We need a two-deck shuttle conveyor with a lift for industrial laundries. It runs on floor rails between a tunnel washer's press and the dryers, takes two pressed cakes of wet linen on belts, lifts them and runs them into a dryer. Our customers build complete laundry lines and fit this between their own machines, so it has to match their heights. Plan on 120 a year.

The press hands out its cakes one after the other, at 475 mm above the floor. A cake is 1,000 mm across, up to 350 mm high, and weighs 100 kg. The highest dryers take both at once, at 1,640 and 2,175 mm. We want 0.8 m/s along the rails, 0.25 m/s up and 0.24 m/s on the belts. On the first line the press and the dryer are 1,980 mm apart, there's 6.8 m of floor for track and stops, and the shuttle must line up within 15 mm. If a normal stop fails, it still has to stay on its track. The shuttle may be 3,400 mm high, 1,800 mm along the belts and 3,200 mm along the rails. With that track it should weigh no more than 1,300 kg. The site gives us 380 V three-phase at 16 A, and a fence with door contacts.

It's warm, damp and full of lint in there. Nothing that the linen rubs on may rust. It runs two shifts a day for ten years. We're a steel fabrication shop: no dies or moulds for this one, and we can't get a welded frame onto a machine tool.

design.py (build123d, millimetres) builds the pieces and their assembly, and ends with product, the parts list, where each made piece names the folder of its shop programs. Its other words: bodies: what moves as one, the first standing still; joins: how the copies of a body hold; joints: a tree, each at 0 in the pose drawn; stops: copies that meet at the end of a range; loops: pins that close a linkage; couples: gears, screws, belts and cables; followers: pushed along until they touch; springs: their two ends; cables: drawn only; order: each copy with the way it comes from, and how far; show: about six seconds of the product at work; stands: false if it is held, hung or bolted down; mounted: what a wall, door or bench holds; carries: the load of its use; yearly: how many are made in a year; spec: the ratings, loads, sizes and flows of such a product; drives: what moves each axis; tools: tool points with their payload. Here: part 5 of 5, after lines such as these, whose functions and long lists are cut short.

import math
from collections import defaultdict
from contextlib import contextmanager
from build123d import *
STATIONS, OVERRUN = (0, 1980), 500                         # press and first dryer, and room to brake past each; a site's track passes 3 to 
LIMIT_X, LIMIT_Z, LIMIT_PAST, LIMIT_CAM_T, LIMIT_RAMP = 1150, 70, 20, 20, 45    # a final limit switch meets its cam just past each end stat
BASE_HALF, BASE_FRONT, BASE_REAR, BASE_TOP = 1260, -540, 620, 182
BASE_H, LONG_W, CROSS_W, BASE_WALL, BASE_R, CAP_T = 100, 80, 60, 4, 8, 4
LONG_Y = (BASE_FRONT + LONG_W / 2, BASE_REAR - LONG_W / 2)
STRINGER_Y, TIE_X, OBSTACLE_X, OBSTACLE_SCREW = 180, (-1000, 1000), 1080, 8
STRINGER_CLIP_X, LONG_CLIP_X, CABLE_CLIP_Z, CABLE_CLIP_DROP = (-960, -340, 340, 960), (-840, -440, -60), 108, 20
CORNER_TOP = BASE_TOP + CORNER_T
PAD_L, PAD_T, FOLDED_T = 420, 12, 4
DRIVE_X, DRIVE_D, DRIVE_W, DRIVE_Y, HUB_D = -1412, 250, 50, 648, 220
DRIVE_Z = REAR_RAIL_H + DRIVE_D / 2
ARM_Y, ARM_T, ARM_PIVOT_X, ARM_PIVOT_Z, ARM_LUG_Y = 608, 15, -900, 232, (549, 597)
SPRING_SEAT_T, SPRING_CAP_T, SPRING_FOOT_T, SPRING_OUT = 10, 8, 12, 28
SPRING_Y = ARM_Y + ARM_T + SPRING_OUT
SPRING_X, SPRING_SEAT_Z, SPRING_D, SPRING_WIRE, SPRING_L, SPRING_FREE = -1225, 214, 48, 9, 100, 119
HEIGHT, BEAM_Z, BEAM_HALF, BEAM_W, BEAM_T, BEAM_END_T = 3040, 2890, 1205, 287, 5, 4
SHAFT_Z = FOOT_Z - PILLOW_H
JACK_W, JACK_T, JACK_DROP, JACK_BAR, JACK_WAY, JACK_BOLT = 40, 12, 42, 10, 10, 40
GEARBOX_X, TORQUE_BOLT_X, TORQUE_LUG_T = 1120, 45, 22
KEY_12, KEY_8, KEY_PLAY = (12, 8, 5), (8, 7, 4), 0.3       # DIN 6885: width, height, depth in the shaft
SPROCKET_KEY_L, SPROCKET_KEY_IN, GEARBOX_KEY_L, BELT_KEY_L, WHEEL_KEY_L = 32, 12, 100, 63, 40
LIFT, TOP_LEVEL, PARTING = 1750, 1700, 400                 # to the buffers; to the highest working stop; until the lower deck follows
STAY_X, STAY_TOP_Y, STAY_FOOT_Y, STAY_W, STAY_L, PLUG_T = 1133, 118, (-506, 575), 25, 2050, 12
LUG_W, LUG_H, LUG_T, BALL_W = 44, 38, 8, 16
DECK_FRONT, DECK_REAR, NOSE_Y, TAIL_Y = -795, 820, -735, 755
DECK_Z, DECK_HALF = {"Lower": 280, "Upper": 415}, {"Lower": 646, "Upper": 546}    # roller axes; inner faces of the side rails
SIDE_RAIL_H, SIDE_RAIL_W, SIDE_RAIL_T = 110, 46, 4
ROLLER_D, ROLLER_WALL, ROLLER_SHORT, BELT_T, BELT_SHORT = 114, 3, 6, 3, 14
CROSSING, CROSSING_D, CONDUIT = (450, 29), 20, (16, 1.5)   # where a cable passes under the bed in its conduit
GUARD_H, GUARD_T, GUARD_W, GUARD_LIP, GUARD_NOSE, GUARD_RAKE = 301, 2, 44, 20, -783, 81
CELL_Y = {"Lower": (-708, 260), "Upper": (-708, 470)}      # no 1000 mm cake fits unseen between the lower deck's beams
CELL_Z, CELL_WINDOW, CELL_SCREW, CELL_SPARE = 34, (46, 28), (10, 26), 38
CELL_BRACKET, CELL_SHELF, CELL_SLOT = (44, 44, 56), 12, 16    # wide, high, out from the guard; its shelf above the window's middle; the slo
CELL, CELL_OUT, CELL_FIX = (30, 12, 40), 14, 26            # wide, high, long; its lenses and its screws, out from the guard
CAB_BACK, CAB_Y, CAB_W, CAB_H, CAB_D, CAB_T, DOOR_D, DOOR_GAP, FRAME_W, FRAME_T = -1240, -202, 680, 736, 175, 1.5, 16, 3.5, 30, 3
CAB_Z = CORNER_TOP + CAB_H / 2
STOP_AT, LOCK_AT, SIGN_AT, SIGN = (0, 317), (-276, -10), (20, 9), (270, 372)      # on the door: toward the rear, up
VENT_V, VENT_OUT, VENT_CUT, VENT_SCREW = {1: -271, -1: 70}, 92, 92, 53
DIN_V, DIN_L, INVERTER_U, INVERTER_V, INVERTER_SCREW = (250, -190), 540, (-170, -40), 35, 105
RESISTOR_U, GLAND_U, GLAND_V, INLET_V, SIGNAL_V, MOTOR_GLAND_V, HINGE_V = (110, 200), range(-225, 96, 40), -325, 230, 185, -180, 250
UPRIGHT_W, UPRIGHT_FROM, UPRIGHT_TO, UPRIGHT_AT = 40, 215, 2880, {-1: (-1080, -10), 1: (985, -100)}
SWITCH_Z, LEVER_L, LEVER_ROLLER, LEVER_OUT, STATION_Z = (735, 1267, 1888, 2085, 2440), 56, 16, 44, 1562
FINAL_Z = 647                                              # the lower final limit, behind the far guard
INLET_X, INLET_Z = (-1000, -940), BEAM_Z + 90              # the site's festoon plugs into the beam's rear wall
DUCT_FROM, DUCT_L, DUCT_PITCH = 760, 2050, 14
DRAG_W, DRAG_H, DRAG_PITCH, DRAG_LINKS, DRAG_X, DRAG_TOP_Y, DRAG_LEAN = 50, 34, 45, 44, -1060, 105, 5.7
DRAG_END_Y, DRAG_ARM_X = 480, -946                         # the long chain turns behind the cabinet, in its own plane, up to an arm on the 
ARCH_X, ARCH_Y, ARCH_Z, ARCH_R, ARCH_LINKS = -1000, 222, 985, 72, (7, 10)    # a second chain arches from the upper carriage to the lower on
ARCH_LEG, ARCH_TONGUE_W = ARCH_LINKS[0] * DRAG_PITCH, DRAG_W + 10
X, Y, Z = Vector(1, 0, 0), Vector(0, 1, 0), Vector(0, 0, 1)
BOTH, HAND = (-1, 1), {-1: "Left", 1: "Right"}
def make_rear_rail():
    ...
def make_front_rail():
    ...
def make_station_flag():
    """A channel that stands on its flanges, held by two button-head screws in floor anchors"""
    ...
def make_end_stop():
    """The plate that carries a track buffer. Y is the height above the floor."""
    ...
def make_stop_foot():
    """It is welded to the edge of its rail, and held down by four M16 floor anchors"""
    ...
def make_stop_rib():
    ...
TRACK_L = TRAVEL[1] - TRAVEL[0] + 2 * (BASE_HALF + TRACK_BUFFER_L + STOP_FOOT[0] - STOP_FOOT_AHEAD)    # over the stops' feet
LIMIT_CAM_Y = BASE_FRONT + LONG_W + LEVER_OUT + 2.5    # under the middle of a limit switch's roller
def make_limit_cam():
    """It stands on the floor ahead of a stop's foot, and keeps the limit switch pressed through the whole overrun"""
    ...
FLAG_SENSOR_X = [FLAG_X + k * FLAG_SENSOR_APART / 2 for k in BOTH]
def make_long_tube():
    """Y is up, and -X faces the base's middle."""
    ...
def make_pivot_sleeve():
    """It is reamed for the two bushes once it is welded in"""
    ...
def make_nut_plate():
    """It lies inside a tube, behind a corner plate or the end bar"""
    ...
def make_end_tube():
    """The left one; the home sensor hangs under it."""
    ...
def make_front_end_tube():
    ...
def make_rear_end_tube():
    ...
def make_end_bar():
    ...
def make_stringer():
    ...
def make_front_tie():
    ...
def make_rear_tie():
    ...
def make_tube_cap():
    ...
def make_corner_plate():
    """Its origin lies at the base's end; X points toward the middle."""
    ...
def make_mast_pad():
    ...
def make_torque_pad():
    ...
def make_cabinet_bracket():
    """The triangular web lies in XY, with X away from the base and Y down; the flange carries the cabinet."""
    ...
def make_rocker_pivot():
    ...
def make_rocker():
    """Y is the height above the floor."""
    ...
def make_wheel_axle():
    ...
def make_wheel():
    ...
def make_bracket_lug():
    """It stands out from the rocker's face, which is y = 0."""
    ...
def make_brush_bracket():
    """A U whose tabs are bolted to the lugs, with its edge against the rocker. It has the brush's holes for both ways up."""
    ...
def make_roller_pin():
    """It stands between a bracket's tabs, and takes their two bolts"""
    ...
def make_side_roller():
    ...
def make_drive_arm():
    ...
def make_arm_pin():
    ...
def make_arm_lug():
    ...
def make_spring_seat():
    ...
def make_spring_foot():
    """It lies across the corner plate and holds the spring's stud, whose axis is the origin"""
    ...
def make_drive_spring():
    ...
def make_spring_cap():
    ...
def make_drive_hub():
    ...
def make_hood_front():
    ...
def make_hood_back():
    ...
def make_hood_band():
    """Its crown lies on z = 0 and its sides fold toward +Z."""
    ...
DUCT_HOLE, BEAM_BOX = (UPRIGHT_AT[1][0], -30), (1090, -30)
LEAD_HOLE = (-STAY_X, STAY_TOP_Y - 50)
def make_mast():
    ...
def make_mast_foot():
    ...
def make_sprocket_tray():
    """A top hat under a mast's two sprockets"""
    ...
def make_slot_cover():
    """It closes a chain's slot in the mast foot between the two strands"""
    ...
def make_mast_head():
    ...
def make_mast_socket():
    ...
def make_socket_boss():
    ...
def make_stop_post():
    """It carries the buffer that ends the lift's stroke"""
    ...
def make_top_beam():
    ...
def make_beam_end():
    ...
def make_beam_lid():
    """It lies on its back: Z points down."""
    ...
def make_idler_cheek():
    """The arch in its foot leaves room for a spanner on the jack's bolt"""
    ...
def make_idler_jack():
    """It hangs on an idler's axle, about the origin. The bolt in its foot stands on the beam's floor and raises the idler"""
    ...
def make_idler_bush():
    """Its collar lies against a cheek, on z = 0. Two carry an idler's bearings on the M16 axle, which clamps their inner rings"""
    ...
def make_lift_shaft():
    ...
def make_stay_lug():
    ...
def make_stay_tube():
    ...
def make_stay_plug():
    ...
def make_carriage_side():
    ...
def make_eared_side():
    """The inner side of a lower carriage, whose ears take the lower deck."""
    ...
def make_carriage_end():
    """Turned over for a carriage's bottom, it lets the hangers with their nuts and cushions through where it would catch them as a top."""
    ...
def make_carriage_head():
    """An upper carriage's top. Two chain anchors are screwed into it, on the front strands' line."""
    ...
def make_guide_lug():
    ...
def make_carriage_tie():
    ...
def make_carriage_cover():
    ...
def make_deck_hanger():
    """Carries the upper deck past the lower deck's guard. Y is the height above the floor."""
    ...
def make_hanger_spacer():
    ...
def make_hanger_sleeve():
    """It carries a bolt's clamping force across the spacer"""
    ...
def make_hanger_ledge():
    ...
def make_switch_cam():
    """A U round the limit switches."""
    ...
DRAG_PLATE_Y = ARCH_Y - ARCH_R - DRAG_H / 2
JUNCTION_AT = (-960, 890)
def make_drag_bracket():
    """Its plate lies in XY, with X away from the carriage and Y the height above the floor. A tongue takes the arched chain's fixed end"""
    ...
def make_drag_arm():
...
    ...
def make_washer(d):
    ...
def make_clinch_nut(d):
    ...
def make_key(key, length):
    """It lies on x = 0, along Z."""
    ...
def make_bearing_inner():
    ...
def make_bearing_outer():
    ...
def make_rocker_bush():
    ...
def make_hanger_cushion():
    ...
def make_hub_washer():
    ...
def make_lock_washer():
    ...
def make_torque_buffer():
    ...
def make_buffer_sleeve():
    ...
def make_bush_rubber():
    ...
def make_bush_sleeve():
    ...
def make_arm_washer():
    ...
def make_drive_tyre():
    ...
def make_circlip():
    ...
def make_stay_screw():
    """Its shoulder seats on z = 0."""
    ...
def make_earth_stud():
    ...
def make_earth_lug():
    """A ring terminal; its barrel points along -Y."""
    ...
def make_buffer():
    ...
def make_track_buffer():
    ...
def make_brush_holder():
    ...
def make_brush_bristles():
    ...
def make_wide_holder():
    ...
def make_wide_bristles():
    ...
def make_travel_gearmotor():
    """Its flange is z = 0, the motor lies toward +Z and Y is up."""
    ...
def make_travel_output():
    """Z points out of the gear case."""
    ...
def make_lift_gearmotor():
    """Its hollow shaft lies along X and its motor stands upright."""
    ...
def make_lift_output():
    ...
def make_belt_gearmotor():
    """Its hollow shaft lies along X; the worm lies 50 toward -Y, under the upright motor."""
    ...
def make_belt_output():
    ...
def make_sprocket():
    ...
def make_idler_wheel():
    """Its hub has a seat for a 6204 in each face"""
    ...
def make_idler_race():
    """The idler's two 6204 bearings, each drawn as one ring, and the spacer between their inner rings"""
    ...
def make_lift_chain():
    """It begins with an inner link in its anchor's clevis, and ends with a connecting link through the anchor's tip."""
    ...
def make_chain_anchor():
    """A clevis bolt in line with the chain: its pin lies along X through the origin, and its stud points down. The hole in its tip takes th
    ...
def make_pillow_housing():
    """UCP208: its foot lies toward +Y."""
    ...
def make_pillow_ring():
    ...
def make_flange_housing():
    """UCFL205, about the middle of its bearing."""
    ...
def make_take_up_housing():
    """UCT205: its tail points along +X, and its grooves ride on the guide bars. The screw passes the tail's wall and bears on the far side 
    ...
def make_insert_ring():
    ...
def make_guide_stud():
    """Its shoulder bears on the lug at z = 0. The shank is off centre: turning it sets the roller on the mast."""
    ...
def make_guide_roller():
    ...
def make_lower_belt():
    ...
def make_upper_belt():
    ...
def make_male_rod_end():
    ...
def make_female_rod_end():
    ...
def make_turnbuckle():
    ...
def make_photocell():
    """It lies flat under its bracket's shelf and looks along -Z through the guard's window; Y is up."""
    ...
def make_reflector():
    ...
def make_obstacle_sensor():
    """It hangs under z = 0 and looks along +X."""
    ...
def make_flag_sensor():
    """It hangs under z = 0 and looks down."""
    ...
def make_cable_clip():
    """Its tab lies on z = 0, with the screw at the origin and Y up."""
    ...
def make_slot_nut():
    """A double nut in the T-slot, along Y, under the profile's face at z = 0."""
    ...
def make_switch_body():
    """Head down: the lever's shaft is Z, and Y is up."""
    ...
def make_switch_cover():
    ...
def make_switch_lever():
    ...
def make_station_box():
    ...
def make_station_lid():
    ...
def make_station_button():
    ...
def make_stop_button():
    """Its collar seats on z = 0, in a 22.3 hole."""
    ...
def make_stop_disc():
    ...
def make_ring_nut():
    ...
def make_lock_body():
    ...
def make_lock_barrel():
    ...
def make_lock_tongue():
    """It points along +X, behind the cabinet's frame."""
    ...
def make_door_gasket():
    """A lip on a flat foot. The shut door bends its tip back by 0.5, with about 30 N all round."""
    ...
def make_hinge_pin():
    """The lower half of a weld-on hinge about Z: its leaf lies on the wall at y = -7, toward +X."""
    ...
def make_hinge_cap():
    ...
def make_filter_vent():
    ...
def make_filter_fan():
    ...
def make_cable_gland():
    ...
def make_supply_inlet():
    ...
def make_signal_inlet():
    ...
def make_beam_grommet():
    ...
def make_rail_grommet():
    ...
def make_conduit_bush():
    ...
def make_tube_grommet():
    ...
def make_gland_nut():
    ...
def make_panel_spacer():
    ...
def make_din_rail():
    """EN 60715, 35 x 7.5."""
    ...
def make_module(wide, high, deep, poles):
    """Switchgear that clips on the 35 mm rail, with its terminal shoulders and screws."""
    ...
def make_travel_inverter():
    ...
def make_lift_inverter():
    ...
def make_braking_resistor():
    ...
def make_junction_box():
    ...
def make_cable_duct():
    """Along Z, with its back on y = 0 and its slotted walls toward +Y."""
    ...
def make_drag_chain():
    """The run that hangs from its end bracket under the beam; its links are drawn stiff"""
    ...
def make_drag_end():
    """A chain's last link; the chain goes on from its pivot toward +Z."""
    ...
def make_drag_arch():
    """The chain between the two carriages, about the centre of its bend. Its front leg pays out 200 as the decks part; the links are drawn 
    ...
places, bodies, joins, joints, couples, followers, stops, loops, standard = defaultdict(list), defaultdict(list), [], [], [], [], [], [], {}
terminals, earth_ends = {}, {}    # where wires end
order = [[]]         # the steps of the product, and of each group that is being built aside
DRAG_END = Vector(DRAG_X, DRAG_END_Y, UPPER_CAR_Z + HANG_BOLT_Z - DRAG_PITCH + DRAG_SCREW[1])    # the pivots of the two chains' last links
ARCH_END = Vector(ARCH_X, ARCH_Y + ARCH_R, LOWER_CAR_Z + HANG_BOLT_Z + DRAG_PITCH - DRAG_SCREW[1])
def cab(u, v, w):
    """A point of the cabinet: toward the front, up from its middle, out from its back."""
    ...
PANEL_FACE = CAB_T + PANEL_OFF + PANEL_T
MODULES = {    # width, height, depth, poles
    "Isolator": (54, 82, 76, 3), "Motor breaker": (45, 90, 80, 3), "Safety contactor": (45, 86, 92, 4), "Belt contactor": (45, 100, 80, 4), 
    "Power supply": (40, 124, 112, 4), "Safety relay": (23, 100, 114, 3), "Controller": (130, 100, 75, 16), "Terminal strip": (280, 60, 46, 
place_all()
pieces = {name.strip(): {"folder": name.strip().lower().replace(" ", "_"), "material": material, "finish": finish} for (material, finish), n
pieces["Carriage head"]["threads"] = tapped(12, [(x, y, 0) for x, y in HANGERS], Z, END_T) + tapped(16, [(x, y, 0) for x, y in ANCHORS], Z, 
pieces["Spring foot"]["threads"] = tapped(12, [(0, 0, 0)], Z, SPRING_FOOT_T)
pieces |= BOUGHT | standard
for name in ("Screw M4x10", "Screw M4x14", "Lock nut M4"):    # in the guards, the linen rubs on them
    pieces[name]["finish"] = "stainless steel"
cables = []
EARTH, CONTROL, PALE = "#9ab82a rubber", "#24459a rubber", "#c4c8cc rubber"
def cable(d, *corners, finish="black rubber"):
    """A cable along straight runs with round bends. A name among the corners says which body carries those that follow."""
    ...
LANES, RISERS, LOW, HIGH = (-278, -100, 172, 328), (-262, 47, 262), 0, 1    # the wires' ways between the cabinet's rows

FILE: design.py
def lane(point, side):
    v = point.Z - CAB_Z
    return Vector(point.X, point.Y, CAB_Z + (min(x for x in LANES if x > v) if side else max(x for x in LANES if x < v)))


def wire(d, first, first_side, second, second_side, finish="black rubber"):
    """From a terminal at the top or bottom of one unit to one of another."""
    a, b = terminals[first][first_side], terminals[second][second_side]
    p, q = lane(a, first_side), lane(b, second_side)
    risers = RISERS if max(p.Z, q.Z) < CAB_Z + LANES[3] else RISERS[::2]
    y = min((CAB_Y - u for u in risers if min(abs(CAB_Y - u - p.Y), abs(CAB_Y - u - q.Y)) > 7 * d), key=lambda y: abs(y - p.Y) + abs(y - q.Y))
    cable(d, a, p, *([(p.X, y, p.Z), (q.X, y, q.Z)] if p.Z != q.Z else []), q, b, finish=finish)


def wire_cabinet():
    wall, isolator, relay = -CAB_W / 2, terminals["Isolator-1"][HIGH], terminals["Safety relay-1"][HIGH]
    cable(7, cab(wall - 40, INLET_V, VENT_OUT), cab(wall + 55, INLET_V, VENT_OUT), cab(wall + 55, LANES[3], VENT_OUT), lane(isolator, HIGH), isolator)
    signals = terminals["Terminal strip-1"][HIGH] + Y * 60
    cable(8, cab(wall - 20, SIGNAL_V, VENT_OUT), cab(wall + 70, SIGNAL_V, VENT_OUT), cab(wall + 70, LANES[1], VENT_OUT), lane(signals, HIGH), signals, finish=CONTROL)
    lug, door_lug = earth_ends["Cabinet"], earth_ends["Door"]
    cable(3.5, cab(wall - 40, INLET_V, VENT_OUT), cab(wall + 35, INLET_V, VENT_OUT), lug - Vector(0, 12, 35), lug, finish=EARTH)
    strip = terminals["Terminal strip-1"][HIGH] + Y * 120
    cable(3.5, lug, lug - Vector(0, 12, 35), cab(wall + 45, 180, 135), cab(wall + 45, 140, 60), cab(wall + 45, LANES[1], 45), lane(strip, HIGH), strip, finish=EARTH)
    cable(3.5, lug, lug - Vector(0, 12, 35), cab(wall + 30, 190, 130), cab(wall + 60, 130, 140), "door", cab(wall + 75, 10, 165), door_lug - Z * 60, door_lug, finish=EARTH)
    for link in (("Isolator-1", LOW, "Safety contactor-1", LOW), ("Safety contactor-1", HIGH, "Safety contactor-2", HIGH), ("Safety contactor-2", LOW, "Motor breaker-3", LOW),
                 ("Motor breaker-3", LOW, "Motor breaker-2", LOW), ("Motor breaker-2", LOW, "Motor breaker-1", LOW), ("Isolator-1", LOW, "Motor breaker-4", LOW),
                 ("Motor breaker-1", HIGH, "Travel inverter-1", HIGH), ("Motor breaker-2", HIGH, "Lift inverter-1", HIGH), ("Motor breaker-3", HIGH, "Belt contactor-1", HIGH),
                 ("Belt contactor-1", HIGH, "Belt contactor-2", HIGH), ("Motor breaker-4", HIGH, "Power supply-1", HIGH), ("Motor breaker-1", HIGH, "Brake relay-1", LOW),
                 ("Motor breaker-2", HIGH, "Brake relay-2", LOW), ("Travel inverter-1", HIGH, "Braking resistor-1", HIGH), ("Lift inverter-1", HIGH, "Braking resistor-2", HIGH),
                 ("Lift inverter-1", LOW, "Terminal strip-1", HIGH), ("Belt contactor-1", LOW, "Terminal strip-1", HIGH), ("Belt contactor-2", LOW, "Terminal strip-1", HIGH),
                 ("Travel inverter-1", LOW, "Terminal strip-1", HIGH), ("Brake relay-1", HIGH, "Terminal strip-1", HIGH), ("Brake relay-2", HIGH, "Terminal strip-1", HIGH)):
        wire(6, *link)
    for link in (("Power supply-1", LOW, "Safety relay-1", LOW), ("Power supply-1", LOW, "Controller-1", LOW), ("Controller-1", LOW, "Terminal strip-1", LOW),
                 ("Safety relay-1", LOW, "Terminal strip-1", LOW), ("Safety relay-1", HIGH, "Braking resistor-2", LOW), ("Braking resistor-2", LOW, "Braking resistor-1", LOW),
                 ("Braking resistor-1", LOW, "Safety contactor-1", LOW), ("Braking resistor-1", LOW, "Safety contactor-2", LOW), ("Terminal strip-1", HIGH, "Lift inverter-1", LOW),
                 ("Controller-1", HIGH, "Travel inverter-1", LOW), ("Controller-1", HIGH, "Lift inverter-1", LOW), ("Controller-1", HIGH, "Belt contactor-1", LOW),
                 ("Controller-1", HIGH, "Belt contactor-2", LOW), ("Travel inverter-1", LOW, "Brake relay-1", LOW), ("Lift inverter-1", LOW, "Brake relay-2", LOW)):
        wire(5, *link, finish=CONTROL)
    cable(5, cab(wall + 25, VENT_V[-1] - VENT_CUT / 2 + 0.5, VENT_OUT), cab(wall + 25, LANES[1], VENT_OUT), lane(strip - Y * 20, HIGH), strip - Y * 20)
    cable(5, "door", cab(0, STOP_AT[1] - 4.5, 165), cab(0, 200, 165), cab(wall + 120, 200, 165), "travel", cab(RISERS[0], 120, 110), cab(RISERS[0], LANES[1], 85), lane(relay, HIGH), relay)


def from_terminals(k, side=0, out=65):
    """The corners from the terminal strip out through gland k."""
    u = GLAND_U[k] + side
    start = cab(min(u, GLAND_U[6] + side + 2 * k - 4), DIN_V[1] - MODULES["Terminal strip"][1] / 2, PANEL_FACE + 28)
    return start, *[cab(CAB_Y - start.Y, GLAND_V + 70, PANEL_FACE + 28)] * (k > 6), cab(u, GLAND_V, PANEL_FACE + 28), cab(u, GLAND_V, -out)


def up_the_mast(k, x, y):
    """From gland k into the foot of the cable mast, and up into the beam."""
    start, (mast_x, mast_y) = from_terminals(k), UPRIGHT_AT[-1]
    return *start, (start[-1].X + 5, start[-1].Y, 145), (mast_x + x, mast_y + y, 145), (mast_x + x, mast_y + y, BEAM_Z + 62)

def wire_base():
    strip, gland = terminals["Terminal strip-1"][HIGH], Vector(DRIVE_X + 76, ARM_Y - 280, DRIVE_Z + 107)
    out = cab(-CAB_W / 2 - 80, MOTOR_GLAND_V, VENT_OUT)
    cable(10, strip, lane(strip, HIGH), cab(-250, LANES[1], VENT_OUT), cab(-250, MOTOR_GLAND_V, VENT_OUT), out - Y * 44, out, "drive arm", gland + Vector(60, -70, 0), gland + X * 60, gland)
    arm, frame = earth_ends["Drive arm"], earth_ends["Long tube"]
    cable(3.5, "drive arm", arm, arm - Z * 26, "travel", (arm.X, frame.Y - 20, arm.Z - 26), (arm.X, frame.Y - 20, frame.Z - 30), frame - Z * 30, frame, finish=EARTH)
    start, over, low = from_terminals(6, out=110), BASE_TOP + 4, CABLE_CLIP_Z - CABLE_CLIP_DROP
    cable(6, *start, (start[-1].X, -STRINGER_Y + 40, over), (start[-1].X, 450, over), (frame.X - 40, 450, over), (frame.X, frame.Y - 40, frame.Z - 30), frame - Z * 30, frame, finish=EARTH)
    for k, x in zip(BOTH, FLAG_SENSOR_X):
        start, sensor, y = from_terminals(5, 3 * k, 119 + 3 * k), Vector(x - 20, LONG_Y[1], BASE_TOP - BASE_H - 22), BASE_REAR - LONG_W - 10.6
        cable(5, *start, (start[-1].X, -STRINGER_Y + 80, over), (start[-1].X, 470, over), (-950, 470, over), (-900, y, low + 3 * k), (max(x - 200, -828), y, low + 3 * k),
              *[(x - 150, y, sensor.Z)] * (k > 0), sensor - X * 35, sensor)
    side, box = STRINGER_Y - CROSS_W / 2 - 10.6, Vector(GEARBOX_X, 150, SHAFT_Z + 215)
    cable(11, *from_terminals(0), (-1140, side, low + 3), (1040, side, low + 3), (1040, side, box.Z - 90), (1040, box.Y + 75, box.Z), box + Y * 75, box)
    for m in BOTH:
        sensor, start = Vector(m * (OBSTACLE_X + 12), STRINGER_Y, BASE_TOP - BASE_H - 22), from_terminals(4, 3 * m)
        run = [(-1150, side, low - 5.5), (sensor.X - 110, side, low - 5.5), (sensor.X - 70, side, sensor.Z)] if m > 0 else [(sensor.X + 90, side - 30, sensor.Z)]
        cable(5, *start, *run, sensor - X * m * 45, sensor)
    for m in BOTH:
        switch, start = Vector(m * LIMIT_X, BASE_FRONT + LONG_W + 16, LIMIT_Z + 106), from_terminals(7, -3 * m, 90)
        run = [(-LIMIT_X, -side, start[-1].Z), (-LIMIT_X, -side, low - 4), (LIMIT_X, -side, low - 4), (LIMIT_X, -side, switch.Z + 35)] if m > 0 else [(switch.X, switch.Y, start[-1].Z)]
        cable(5, *start, *run, *[switch + Z * 35] * (m > 0), switch)
    start, encoder = from_terminals(8, -3, 115), Vector(GEARBOX_X, -95, SHAFT_Z + 415)
    cable(6, *start, (start[-1].X, -side, start[-1].Z), (start[-1].X, -side, low + 3), (GEARBOX_X, -side, low + 3), (GEARBOX_X, -side, encoder.Z), encoder)
    start, home = from_terminals(8, 3, 55), Vector(CROSS_W / 2 - BASE_HALF + 20, LIMIT_CAM_Y, BASE_TOP - BASE_H - 22)
    cable(5, *start, (start[-1].X, start[-1].Y, home.Z), (start[-1].X, home.Y, home.Z), home)


def wire_supply():
    """The supply and signal leads leave the beam together, are tied down the rear left stay, and then hang to the cabinet."""
    top, foot = Vector(-STAY_X, STAY_TOP_Y, BEAM_Z - LUG_H), Vector(-STAY_X, STAY_FOOT_Y[1], CORNER_TOP + LUG_H)
    for k, d, x, v in zip(BOTH, (9, 8), INLET_X, (INLET_V, SIGNAL_V)):
        tie = lambda z: foot + (top - foot) * (z - foot.Z) / (top.Z - foot.Z) + Vector(5 * k, -STAY_W / 2 - 5)
        hole, gland, drop = Vector(*LEAD_HOLE) + Vector(5 * k, -5 * k), cab(-CAB_W / 2 - 20, v, VENT_OUT), tie(2090)
        cable(d, (x, BEAM_W / 2 - 12, INLET_Z), (x, hole.Y, INLET_Z), hole + Z * INLET_Z, hole + Z * (top.Z - 20), tie(2740), drop, (drop.X, drop.Y, gland.Z + 100),
              gland + Vector(110, 100, 0), gland + Y * 100, gland, finish="#77797f rubber")


def wire_switches():
    box, (x, y) = Vector(*BEAM_BOX, BEAM_Z + BEAM_T + 30), UPRIGHT_AT[1]
    climb = up_the_mast(3, 0, -7)
    cable(9, *climb, (-960, 88, box.Z), (box.X, 88, box.Z), box + Y * 55)
    ends = [Vector(x, y - UPRIGHT_W / 2 - 16, z + 106) for z in SWITCH_Z] + [Vector(x + UPRIGHT_W / 2 + 17, y, STATION_Z + 34)]
    for k, end in enumerate(ends):
        place = Vector(*DUCT_HOLE) + Vector(7, 0).rotate(Axis.Z, 60 * k)
        slot = DUCT_FROM + DUCT_PITCH * round((end.Z + (34 if k else 225) - DUCT_FROM) / DUCT_PITCH)
        inside, outside = place - Y * 16, x + UPRIGHT_W / 2 + 17
        if k == 0:    # the lowest switch has slack for setting
            last = [end + Vector(35, 10, 205), end + Vector(50, -10, 140), end + Vector(30, -5, 65), end + Z * 25]
        else:
            last = [(outside, end.Y, slot)] * (end.X == x) + [(end.X, end.Y, slot)]
        cable(4.5, (box.X - 40, place.Y, box.Z), place + Z * box.Z, place + Z * (BEAM_Z - 20), inside + Z * (DUCT_FROM + DUCT_L + 15), inside + Z * slot,
              (outside, inside.Y, slot), *last, end, finish="black rubber" if k else PALE)
    place, end = Vector(*DUCT_HOLE), Vector(x, y - UPRIGHT_W / 2 - 16, FINAL_Z - 106)
    inside, under = place - Y * 16, end - Z * 35
    cable(4.5, (box.X - 40, place.Y, box.Z + 8), place + Z * (box.Z + 8), place + Z * (BEAM_Z - 20), inside + Z * (DUCT_FROM + DUCT_L + 15), inside + Z * under.Z,
          (x - 36, inside.Y, under.Z), under - X * 36, under, end)


def wire_decks():
    lean = Vector(0, 0, -1).rotate(Axis.X, DRAG_LEAN)
    top, box = Vector(DRAG_X, DRAG_TOP_Y, BEAM_Z), Vector(JUNCTION_AT[0], DRAG_PLATE_Y - FOLDED_T - 25, JUNCTION_AT[1])
    last, rear_leg = top + lean * (22 + DRAG_LINKS * DRAG_PITCH), Vector(ARCH_X, ARCH_Y + ARCH_R, ARCH_Z - ARCH_LINKS[1] * DRAG_PITCH)
    low = DRAG_END - Z * 200
    turn = [last + lean * (low.Z - last.Z) / lean.Z, low]
    cable(DRAG_H, last, turn[0], "lift", turn[1], DRAG_END - Z * DRAG_H / 2)         # the links of the long chain's rolling loop
    cable(DRAG_H, "lift", rear_leg, "parting", ARCH_END + Z * DRAG_H / 2)            # the links that the arched chain pays out
    for k, d, x in ((1, 11, -7), (2, 8, 7)):
        side, entry = X * x, box + Vector(x, 0, 55)
        cable(d, *up_the_mast(k, 0.75 * x, 4), top + side + Z * 62, top + side, turn[0] + side, "lift", turn[1] + side, DRAG_END + side + Z * 120,
              (entry.X, DRAG_END_Y - 100, DRAG_END.Z + 120), (entry.X, box.Y + 110, entry.Z + 55), entry + Z * 55, entry, finish=PALE)
    arch = [Vector(ARCH_X, ARCH_Y, ARCH_Z) + Vector(0, -ARCH_R * 1.03, 0).rotate(Axis.X, -a) for a in range(18, 180, 36)]
    for deck in ("Upper", "Lower"):
        upper, web, level = deck == "Upper", -DECK_HALF[deck], DECK_Z[deck]
        motor = Vector((WORM_OUT - web) * (-1 if upper else 1), TAIL_Y + 32, level + 202.5)
        along, cell_z, ledge = web - 24, level + SIDE_RAIL_H / 2 + CELL_Z + CELL_SHELF - CELL[1] / 2, level + SIDE_RAIL_H / 2 + GUARD_T + 2.5
        for k, y in enumerate((None, *CELL_Y[deck])):
            start, side = box + Vector(8 * k + (8 if upper else -34), -14, -55), X * (8 * k - 12)
            if upper:
                lead = [start - Z * 145, (start.X, 175, 690), (-800, 175, 690 - 8 * k), (along, 175, 690 - 8 * k)]
            else:    # over the arched chain, which lets the decks part
                front_leg, under = Vector(ARCH_X, ARCH_Y - ARCH_R + 2, ARCH_Z) + side, ARCH_Z - ARCH_LEG - 60
                lead = [(start.X, start.Y, under), (front_leg.X, front_leg.Y, under), front_leg - Z * 30, *[p + side for p in arch], rear_leg + side + Z * (ARCH_LINKS[1] * DRAG_PITCH - 30), rear_leg + side + Z * 40,
                        "parting", ARCH_END + side - Z * 20, ARCH_END + side - Z * 140]
            if y is not None:
                sign, sleeve = math.copysign(1, y), Vector(web - SIDE_RAIL_T - CELL_OUT - CELL[2] - 6, y, cell_z)
                if upper or y < 0:    # along the guard's foot, and round to the cell's back with slack for its slots
                    lead += [] if upper else [(-860, 220, ARCH_END.Z - 140), (-760, 220, 400), (along, 220, 400)]
                    lead += [(web - 14, 215 + sign * 70, ledge), (web - 14, y - sign * 95, ledge), (sleeve.X - 22, y - sign * 50, ledge + 8), sleeve - X * 22]
                else:
                    lead += [(-860, y, ARCH_END.Z - 140), sleeve - X * 60]
                cable(4.5, "lift", start, *lead, sleeve)
            elif upper:
                cable(8, "lift", start, *lead, (along, 280, 640), (along, motor.Y, 640), motor + Z * 65, motor)
            else:    # through the conduit, clear of the belt
                z = level - CROSSING[1]
                cable(8, "lift", start, *lead, (-880, CROSSING[0], z), (motor.X + 90, CROSSING[0], z), (motor.X + 90, motor.Y, motor.Z - 42), motor + Vector(40, 0, -42))


wire_cabinet()
wire_base()
wire_supply()
wire_switches()
wire_decks()

if __name__ == "__main__":
    def copies(name, piece):
        return [place * piece for place in places[name]]

    assembly = Compound(children=[
        *copies("Rear rail", make_rear_rail()),  # Rear rail
        *copies("Front rail", make_front_rail()),  # Front rail
        *copies("Station flag", make_station_flag()),  # Station flag
        *copies("Stringer", make_stringer()),  # Stringer
        *copies("End tube", make_end_tube()),  # End tube
        *copies("Front end tube", make_front_end_tube()),  # Front end tube
        *copies("Nut plate", make_nut_plate()),  # Nut plate
        *copies("Front tie", make_front_tie()),  # Front tie
        *copies("Long tube", make_long_tube()),  # Long tube
        *copies("Pivot sleeve", make_pivot_sleeve()),  # Pivot sleeve
        *copies("Tube cap", make_tube_cap()),  # Tube cap
        *copies("Corner plate", make_corner_plate()),  # Corner plate
        *copies("Stay lug", make_stay_lug()),  # Stay lug
        *copies("Mast pad", make_mast_pad()),  # Mast pad
        *copies("Cabinet bracket", make_cabinet_bracket()),  # Cabinet bracket
        *copies("Rear end tube", make_rear_end_tube()),  # Rear end tube
        *copies("Rear tie", make_rear_tie()),  # Rear tie
        *copies("Spring foot", make_spring_foot()),  # Spring foot
        *copies("Torque pad", make_torque_pad()),  # Torque pad
        *copies("Arm lug", make_arm_lug()),  # Arm lug
        *copies("Earth stud", make_earth_stud()),  # Earth stud
        *copies("Earth lug", make_earth_lug()),  # Earth lug
        *copies("Rocker bush", make_rocker_bush()),  # Rocker bush
        *copies("End bar", make_end_bar()),  # End bar
        *copies("Switch body", make_switch_body()),  # Switch body
        *copies("Switch cover", make_switch_cover()),  # Switch cover
        *copies("Switch lever", make_switch_lever()),  # Switch lever
        *copies("Obstacle sensor", make_obstacle_sensor()),  # Obstacle sensor
        *copies("Flag sensor", make_flag_sensor()),  # Flag sensor
        *copies("Cable clip", make_cable_clip()),  # Cable clip
        *copies("Rocker", make_rocker()),  # Rocker
        *copies("Rocker pivot", make_rocker_pivot()),  # Rocker pivot
        *copies("Wheel axle", make_wheel_axle()),  # Wheel axle
        *copies("Bracket lug", make_bracket_lug()),  # Bracket lug
        *copies("Brush bracket", make_brush_bracket()),  # Brush bracket
        *copies("Wheel", make_wheel()),  # Wheel
        *copies("Bearing outer", make_bearing_outer()),  # Bearing outer
        *copies("Bearing inner", make_bearing_inner()),  # Bearing inner
        *copies("Circlip", make_circlip()),  # Circlip
        *copies("Brush holder", make_brush_holder()),  # Brush holder
        *copies("Brush bristles", make_brush_bristles()),  # Brush bristles
        *copies("Side roller", make_side_roller()),  # Side roller
        *copies("Roller pin", make_roller_pin()),  # Roller pin
        *copies("Drive arm", make_drive_arm()),  # Drive arm
        *copies("Arm pin", make_arm_pin()),  # Arm pin
        *copies("Spring seat", make_spring_seat()),  # Spring seat
        *copies("Travel gearmotor", make_travel_gearmotor()),  # Travel gearmotor
        *copies("Travel output", make_travel_output()),  # Travel output
        *copies("Wheel key", make_key(KEY_8, WHEEL_KEY_L)),  # Wheel key
        *copies("Drive hub", make_drive_hub()),  # Drive hub
        *copies("Drive tyre", make_drive_tyre()),  # Drive tyre
        *copies("Hub washer", make_hub_washer()),  # Hub washer
        *copies("Hood band", make_hood_band()),  # Hood band
        *copies("Hood front", make_hood_front()),  # Hood front
        *copies("Hood back", make_hood_back()),  # Hood back
        *copies("Wide holder", make_wide_holder()),  # Wide holder
        *copies("Wide bristles", make_wide_bristles()),  # Wide bristles
        *copies("Drive spring", make_drive_spring()),  # Drive spring
        *copies("Spring cap", make_spring_cap()),  # Spring cap
        *copies("Torque buffer", make_torque_buffer()),  # Torque buffer
        *copies("Lift shaft", make_lift_shaft()),  # Lift shaft
        *copies("Pillow housing", make_pillow_housing()),  # Pillow housing
        *copies("Pillow ring", make_pillow_ring()),  # Pillow ring
        *copies("Sprocket key", make_key(KEY_12, SPROCKET_KEY_L)),  # Sprocket key
        *copies("Sprocket", make_sprocket()),  # Sprocket
        *copies("Gearbox key", make_key(KEY_12, GEARBOX_KEY_L)),  # Gearbox key
        *copies("Lift gearmotor", make_lift_gearmotor()),  # Lift gearmotor
        *copies("Lift output", make_lift_output()),  # Lift output
        *copies("Buffer sleeve", make_buffer_sleeve()),  # Buffer sleeve
        *copies("Mast foot", make_mast_foot()),  # Mast foot
        *copies("Mast", make_mast()),  # Mast
        *copies("Sprocket tray", make_sprocket_tray()),  # Sprocket tray
        *copies("Slot cover", make_slot_cover()),  # Slot cover
        *copies("Buffer", make_buffer()),  # Buffer
        *copies("Carriage side", make_carriage_side()),  # Carriage side
        *copies("Carriage end", make_carriage_end()),  # Carriage end
        *copies("Guide lug", make_guide_lug()),  # Guide lug
        *copies("Guide stud", make_guide_stud()),  # Guide stud
        *copies("Guide roller", make_guide_roller()),  # Guide roller
        *copies("Carriage tie", make_carriage_tie()),  # Carriage tie
        *copies("Eared side", make_eared_side()),  # Eared side
        *copies("Carriage cover", make_carriage_cover()),  # Carriage cover
        *copies("Side rail", make_side_rail()),  # Side rail
        *copies("Guide bar", make_guide_bar()),  # Guide bar
        *copies("Guard clip", make_guard_clip()),  # Guard clip
        *copies("Bearing pad", make_bearing_pad()),  # Bearing pad
        *copies("Take up lug", make_take_up_lug()),  # Take up lug
        *copies("Deck pad", make_deck_pad()),  # Deck pad
        *copies("Rail grommet", make_rail_grommet()),  # Rail grommet
        *copies("Lower bed", make_lower_bed()),  # Lower bed
        *copies("Bed packer", make_bed_packer()),  # Bed packer
        *copies("Lower bed tube", make_lower_bed_tube()),  # Lower bed tube
        *copies("Guide ring", make_guide_ring()),  # Guide ring
        *copies("Lower roller tube", make_lower_roller_tube()),  # Lower roller tube
        *copies("Roller stub", make_roller_stub()),  # Roller stub
        *copies("Roller disc", make_roller_disc()),  # Roller disc
        *copies("Driven stub", make_driven_stub()),  # Driven stub
        *copies("Arm pad", make_arm_pad()),  # Arm pad
        *copies("Cable conduit", make_cable_conduit()),  # Cable conduit
        *copies("Conduit bush", make_conduit_bush()),  # Conduit bush
        *copies("Flange housing", make_flange_housing()),  # Flange housing
        *copies("Insert ring", make_insert_ring()),  # Insert ring
        *copies("Take up housing", make_take_up_housing()),  # Take up housing
        *copies("Lower belt", make_lower_belt()),  # Lower belt
        *copies("Belt key", make_key(KEY_8, BELT_KEY_L)),  # Belt key
        *copies("Belt gearmotor", make_belt_gearmotor()),  # Belt gearmotor
        *copies("Belt output", make_belt_output()),  # Belt output
        *copies("Torque arm", make_torque_arm()),  # Torque arm
        *copies("Bush rubber", make_bush_rubber()),  # Bush rubber
        *copies("Bush sleeve", make_bush_sleeve()),  # Bush sleeve
        *copies("Arm washer", make_arm_washer()),  # Arm washer
        *copies("Lower left guard", make_lower_left_guard()),  # Lower left guard
        *copies("Cell bracket", make_cell_bracket()),  # Cell bracket
        *copies("Photocell", make_photocell()),  # Photocell
        *copies("Window pane", make_window_pane()),  # Window pane
        *copies("Window frame", make_window_frame()),  # Window frame
        *copies("Guard post", make_guard_post()),  # Guard post
        *copies("Lower right guard", make_lower_right_guard()),  # Lower right guard
        *copies("Reflector", make_reflector()),  # Reflector
        *copies("Carriage head", make_carriage_head()),  # Carriage head
        *copies("Hanger ledge", make_hanger_ledge()),  # Hanger ledge
        *copies("Chain anchor", make_chain_anchor()),  # Chain anchor
        *copies("Hanger cushion", make_hanger_cushion()),  # Hanger cushion
        *copies("Upper bed", make_upper_bed()),  # Upper bed
        *copies("Upper bed tube", make_upper_bed_tube()),  # Upper bed tube
        *copies("Upper roller tube", make_upper_roller_tube()),  # Upper roller tube
        *copies("Upper belt", make_upper_belt()),  # Upper belt
        *copies("Upper left guard", make_upper_left_guard()),  # Upper left guard
        *copies("Upper right guard", make_upper_right_guard()),  # Upper right guard
        *copies("Deck hanger", make_deck_hanger()),  # Deck hanger
        *copies("Hanger spacer", make_hanger_spacer()),  # Hanger spacer
        *copies("Hanger sleeve", make_hanger_sleeve()),  # Hanger sleeve
        *copies("Lock washer", make_lock_washer()),  # Lock washer
        *copies("Mast head", make_mast_head()),  # Mast head
        *copies("Mast socket", make_mast_socket()),  # Mast socket
        *copies("Socket boss", make_socket_boss()),  # Socket boss
        *copies("Stop post", make_stop_post()),  # Stop post
        *copies("Top beam", make_top_beam()),  # Top beam
        *copies("Idler cheek", make_idler_cheek()),  # Idler cheek
        *copies("Left clamp plate", make_left_clamp_plate()),  # Left clamp plate
        *copies("Right clamp plate", make_right_clamp_plate()),  # Right clamp plate
        *copies("Beam end", make_beam_end()),  # Beam end
        *copies("Supply inlet", make_supply_inlet()),  # Supply inlet
        *copies("Gland nut", make_gland_nut()),  # Gland nut
        *copies("Signal inlet", make_signal_inlet()),  # Signal inlet
        *copies("Junction box", make_junction_box()),  # Junction box
        *copies("Idler wheel", make_idler_wheel()),  # Idler wheel
        *copies("Idler race", make_idler_race()),  # Idler race
        *copies("Idler bush", make_idler_bush()),  # Idler bush
        *copies("Idler jack", make_idler_jack()),  # Idler jack
        *copies("Lift chain", make_lift_chain()),  # Lift chain
        *copies("Stay tube", make_stay_tube()),  # Stay tube
        *copies("Stay plug", make_stay_plug()),  # Stay plug
        *copies("Male rod end", make_male_rod_end()),  # Male rod end
        *copies("Turnbuckle", make_turnbuckle()),  # Turnbuckle
        *copies("Reverse stud", make_stud(12, 180)),  # Reverse stud
        *copies("Female rod end", make_female_rod_end()),  # Female rod end
        *copies("Cable mast", make_cable_mast()),  # Cable mast
        *copies("Nut strip", make_nut_strip()),  # Nut strip
        *copies("Tube grommet", make_tube_grommet()),  # Tube grommet
        *copies("Upright angle", make_upright_angle()),  # Upright angle
        *copies("Left clamp strap", make_left_clamp_strap()),  # Left clamp strap
        *copies("Right clamp strap", make_right_clamp_strap()),  # Right clamp strap
        *copies("Switch rail", make_switch_rail()),  # Switch rail
        *copies("Slot nut", make_slot_nut()),  # Slot nut
        *copies("Station box", make_station_box()),  # Station box
        *copies("Station lid", make_station_lid()),  # Station lid
        *copies("Station button", make_station_button()),  # Station button
        *copies("Cable duct", make_cable_duct()),  # Cable duct
        *copies("Drag chain", make_drag_chain()),  # Drag chain
        *copies("Beam grommet", make_beam_grommet()),  # Beam grommet
        *copies("Switch cam", make_switch_cam()),  # Switch cam
        *copies("Drag bracket", make_drag_bracket()),  # Drag bracket
        *copies("Drag arm", make_drag_arm()),  # Drag arm
        *copies("Drag end", make_drag_end()),  # Drag end
        *copies("Drag arch", make_drag_arch()),  # Drag arch
        *copies("Parting arm", make_parting_arm()),  # Parting arm
        *copies("Cabinet", make_cabinet()),  # Cabinet
        *copies("Stay post", make_stay_post()),  # Stay post
        *copies("Cabinet frame", make_cabinet_frame()),  # Cabinet frame
        *copies("Hinge pin", make_hinge_pin()),  # Hinge pin
        *copies("Panel spacer", make_panel_spacer()),  # Panel spacer
        *copies("Mounting plate", make_mounting_plate()),  # Mounting plate
        *copies("Din rail", make_din_rail()),  # Din rail
        *copies("Isolator", make_module(*MODULES["Isolator"])),  # Isolator
        *copies("Motor breaker", make_module(*MODULES["Motor breaker"])),  # Motor breaker
        *copies("Safety contactor", make_module(*MODULES["Safety contactor"])),  # Safety contactor
        *copies("Belt contactor", make_module(*MODULES["Belt contactor"])),  # Belt contactor
        *copies("Brake relay", make_module(*MODULES["Brake relay"])),  # Brake relay
        *copies("Terminal strip", make_module(*MODULES["Terminal strip"])),  # Terminal strip
        *copies("Controller", make_module(*MODULES["Controller"])),  # Controller
        *copies("Safety relay", make_module(*MODULES["Safety relay"])),  # Safety relay
        *copies("Power supply", make_module(*MODULES["Power supply"])),  # Power supply
        *copies("Travel inverter", make_travel_inverter()),  # Travel inverter
        *copies("Lift inverter", make_lift_inverter()),  # Lift inverter
        *copies("Braking resistor", make_braking_resistor()),  # Braking resistor
        *copies("Filter vent", make_filter_vent()),  # Filter vent
        *copies("Filter fan", make_filter_fan()),  # Filter fan
        *copies("Cable gland", make_cable_gland()),  # Cable gland
        *copies("Door", make_door()),  # Door
        *copies("Hinge cap", make_hinge_cap()),  # Hinge cap
        *copies("Stay tab", make_stay_tab()),  # Stay tab
        *copies("Door stay", make_door_stay()),  # Door stay
        *copies("Stay screw", make_stay_screw()),  # Stay screw
        *copies("Door gasket", make_door_gasket()),  # Door gasket
        *copies("Warning plate", make_warning_plate()),  # Warning plate
        *copies("Stop disc", make_stop_disc()),  # Stop disc
        *copies("Stop button", make_stop_button()),  # Stop button
        *copies("Ring nut", make_ring_nut()),  # Ring nut
        *copies("Lock body", make_lock_body()),  # Lock body
        *copies("Lock barrel", make_lock_barrel()),  # Lock barrel
        *copies("Lock tongue", make_lock_tongue()),  # Lock tongue
        *copies("Beam lid", make_beam_lid()),  # Beam lid

        *copies("Stop foot", make_stop_foot()),  # Stop foot
        *copies("End stop", make_end_stop()),  # End stop
        *copies("Stop rib", make_stop_rib()),  # Stop rib
        *copies("Limit cam", make_limit_cam()),  # Limit cam
        *copies("Track buffer", make_track_buffer()),  # Track buffer
        *copies("Bolt M10x20", make_bolt(10, 20)),  # Bolt M10x20
        *copies("Bolt M10x25", make_bolt(10, 25)),  # Bolt M10x25
        *copies("Bolt M10x55", make_bolt(10, 55)),  # Bolt M10x55
        *copies("Bolt M12x120", make_bolt(12, 120)),  # Bolt M12x120
        *copies("Bolt M12x150", make_bolt(12, 150)),  # Bolt M12x150
        *copies("Bolt M12x20", make_bolt(12, 20)),  # Bolt M12x20
        *copies("Bolt M12x25", make_bolt(12, 25)),  # Bolt M12x25
        *copies("Bolt M12x30", make_bolt(12, 30)),  # Bolt M12x30
        *copies("Bolt M12x35", make_bolt(12, 35)),  # Bolt M12x35
        *copies("Bolt M12x60", make_bolt(12, 60)),  # Bolt M12x60
        *copies("Bolt M14x35", make_bolt(14, 35)),  # Bolt M14x35
        *copies("Bolt M16x100", make_bolt(16, 100)),  # Bolt M16x100
        *copies("Bolt M6x16", make_bolt(6, 16)),  # Bolt M6x16
        *copies("Bolt M6x25", make_bolt(6, 25)),  # Bolt M6x25
        *copies("Bolt M6x40", make_bolt(6, JACK_BOLT)),  # Bolt M6x40
        *copies("Bolt M8x12", make_bolt(8, 12)),  # Bolt M8x12
        *copies("Bolt M8x16", make_bolt(8, 16)),  # Bolt M8x16
        *copies("Bolt M8x20", make_bolt(8, 20)),  # Bolt M8x20
        *copies("Bolt M8x25", make_bolt(8, 25)),  # Bolt M8x25
        *copies("Bolt M8x30", make_bolt(8, 30)),  # Bolt M8x30
        *copies("Clinch nut M4", make_clinch_nut(4)),  # Clinch nut M4
        *copies("Clinch nut M6", make_clinch_nut(6)),  # Clinch nut M6
        *copies("Lock nut M12", make_lock_nut(12)),  # Lock nut M12
        *copies("Lock nut M16", make_lock_nut(16)),  # Lock nut M16
        *copies("Lock nut M4", make_lock_nut(4)),  # Lock nut M4
        *copies("Lock nut M6", make_lock_nut(6)),  # Lock nut M6
        *copies("Lock nut M8", make_lock_nut(8)),  # Lock nut M8
        *copies("Nut M12", make_nut(12)),  # Nut M12
        *copies("Nut M16", make_nut(16)),  # Nut M16
        *copies("Nut M4", make_nut(4)),  # Nut M4
        *copies("Nut M6", make_nut(6)),  # Nut M6
        *copies("Nut M8", make_nut(8)),  # Nut M8
        *copies("Screw M4x10", make_screw(4, 10)),  # Screw M4x10
        *copies("Screw M4x14", make_screw(4, 14)),  # Screw M4x14
        *copies("Screw M4x6", make_screw(4, 6)),  # Screw M4x6
        *copies("Screw M4x8", make_screw(4, 8)),  # Screw M4x8
        *copies("Screw M5x10", make_screw(5, 10)),  # Screw M5x10
        *copies("Screw M5x12", make_screw(5, 12)),  # Screw M5x12
        *copies("Screw M5x16", make_screw(5, 16)),  # Screw M5x16
        *copies("Screw M5x50", make_screw(5, 50)),  # Screw M5x50
        *copies("Screw M5x8", make_screw(5, 8)),  # Screw M5x8
        *copies("Screw M6x8", make_screw(6, 8)),  # Screw M6x8
        *copies("Set screw M6x4", make_set_screw(6, 4)),  # Set screw M6x4
        *copies("Set screw M8x12", make_set_screw(8, 12)),  # Set screw M8x12
        *copies("Set screw M8x25", make_set_screw(8, 25)),  # Set screw M8x25
        *copies("Set screw M8x8", make_set_screw(8, 8)),  # Set screw M8x8
        *copies("Stud M12x180", make_stud(12, 180)),  # Stud M12x180
        *copies("Stud M12x830", make_stud(12, 830)),  # Stud M12x830
        *copies("Washer M12", make_washer(12)),  # Washer M12
        *copies("Washer M14", make_washer(14)),  # Washer M14
    ])

product = {
    "name": "Two-deck laundry shuttle",
    "yearly": 120,
    "pieces": pieces,
    "bodies": {"rails": [], **{name: names for name, names in bodies.items() if name != "rails"}},
    "joins": joins,
    "joints": joints,
    "couples": couples,
    "followers": followers,
    "loops": loops,
    "stops": stops,
    "springs": [{"copy": "Drive spring-1", "from": ["drive arm", [SPRING_X, SPRING_Y, SPRING_SEAT_Z + SPRING_SEAT_T]], "to": ["travel", [SPRING_X, SPRING_Y, SPRING_SEAT_Z + SPRING_SEAT_T + SPRING_L]]}],
    "drives": [
        {"joint": "travel", "by": ["Travel gearmotor-1", "Travel output-1"], "rated": 840, "peak": 1300, "speed": 800, "brake": True},
        {"joint": "lift", "by": ["Lift gearmotor-1", "Lift output-1"], "rated": 10500, "peak": 16000, "speed": 250, "brake": True},
        {"joint": "lower belt", "by": ["Belt gearmotor-1", "Belt output-1"], "rated": 60, "peak": 100, "speed": 240, "brake": False},
        {"joint": "upper belt", "by": ["Belt gearmotor-2", "Belt output-2"], "rated": 60, "peak": 100, "speed": 240, "brake": False},
    ],
    "tools": [{"on": f"{deck} bed-1", "at": [0, 0, z + ROLLER_D / 2 + BELT_T], "payload_kg": 100} for deck, z in DECK_Z.items()],
    "carries": [{"on": [f"{deck} bed-1", f"{deck} bed-2"], "newtons": 1000} for deck in DECK_Z],
    "cables": cables,
    "order": order[0],
    "show": [
        {"move": {"upper belt": 1080}, "seconds": 1},                            # the first cake runs in
        {"move": {"lift": 600}, "seconds": 1},                                   # the decks part
        {"move": {"lower belt": 1080}, "seconds": 1},                            # the second cake runs in
        {"move": {"travel": STATIONS[1], "lift": TOP_LEVEL}, "seconds": 2},      # to the dryer's door
        {"move": {"upper belt": 2340, "lower belt": 2340}, "seconds": 1},        # discharge
        {"move": {"travel": 0, "lift": 0}, "seconds": 2},
    ],
    "stands": False,
    "mounted": ["Rear rail-1", "Front rail-1", "Station flag-1", "Station flag-2"],
    "spec": {"size": [TRACK_L, DECK_REAR - DECK_FRONT, HEIGHT], "grams": 1171000, "volts": 380, "watts": 4490},
}
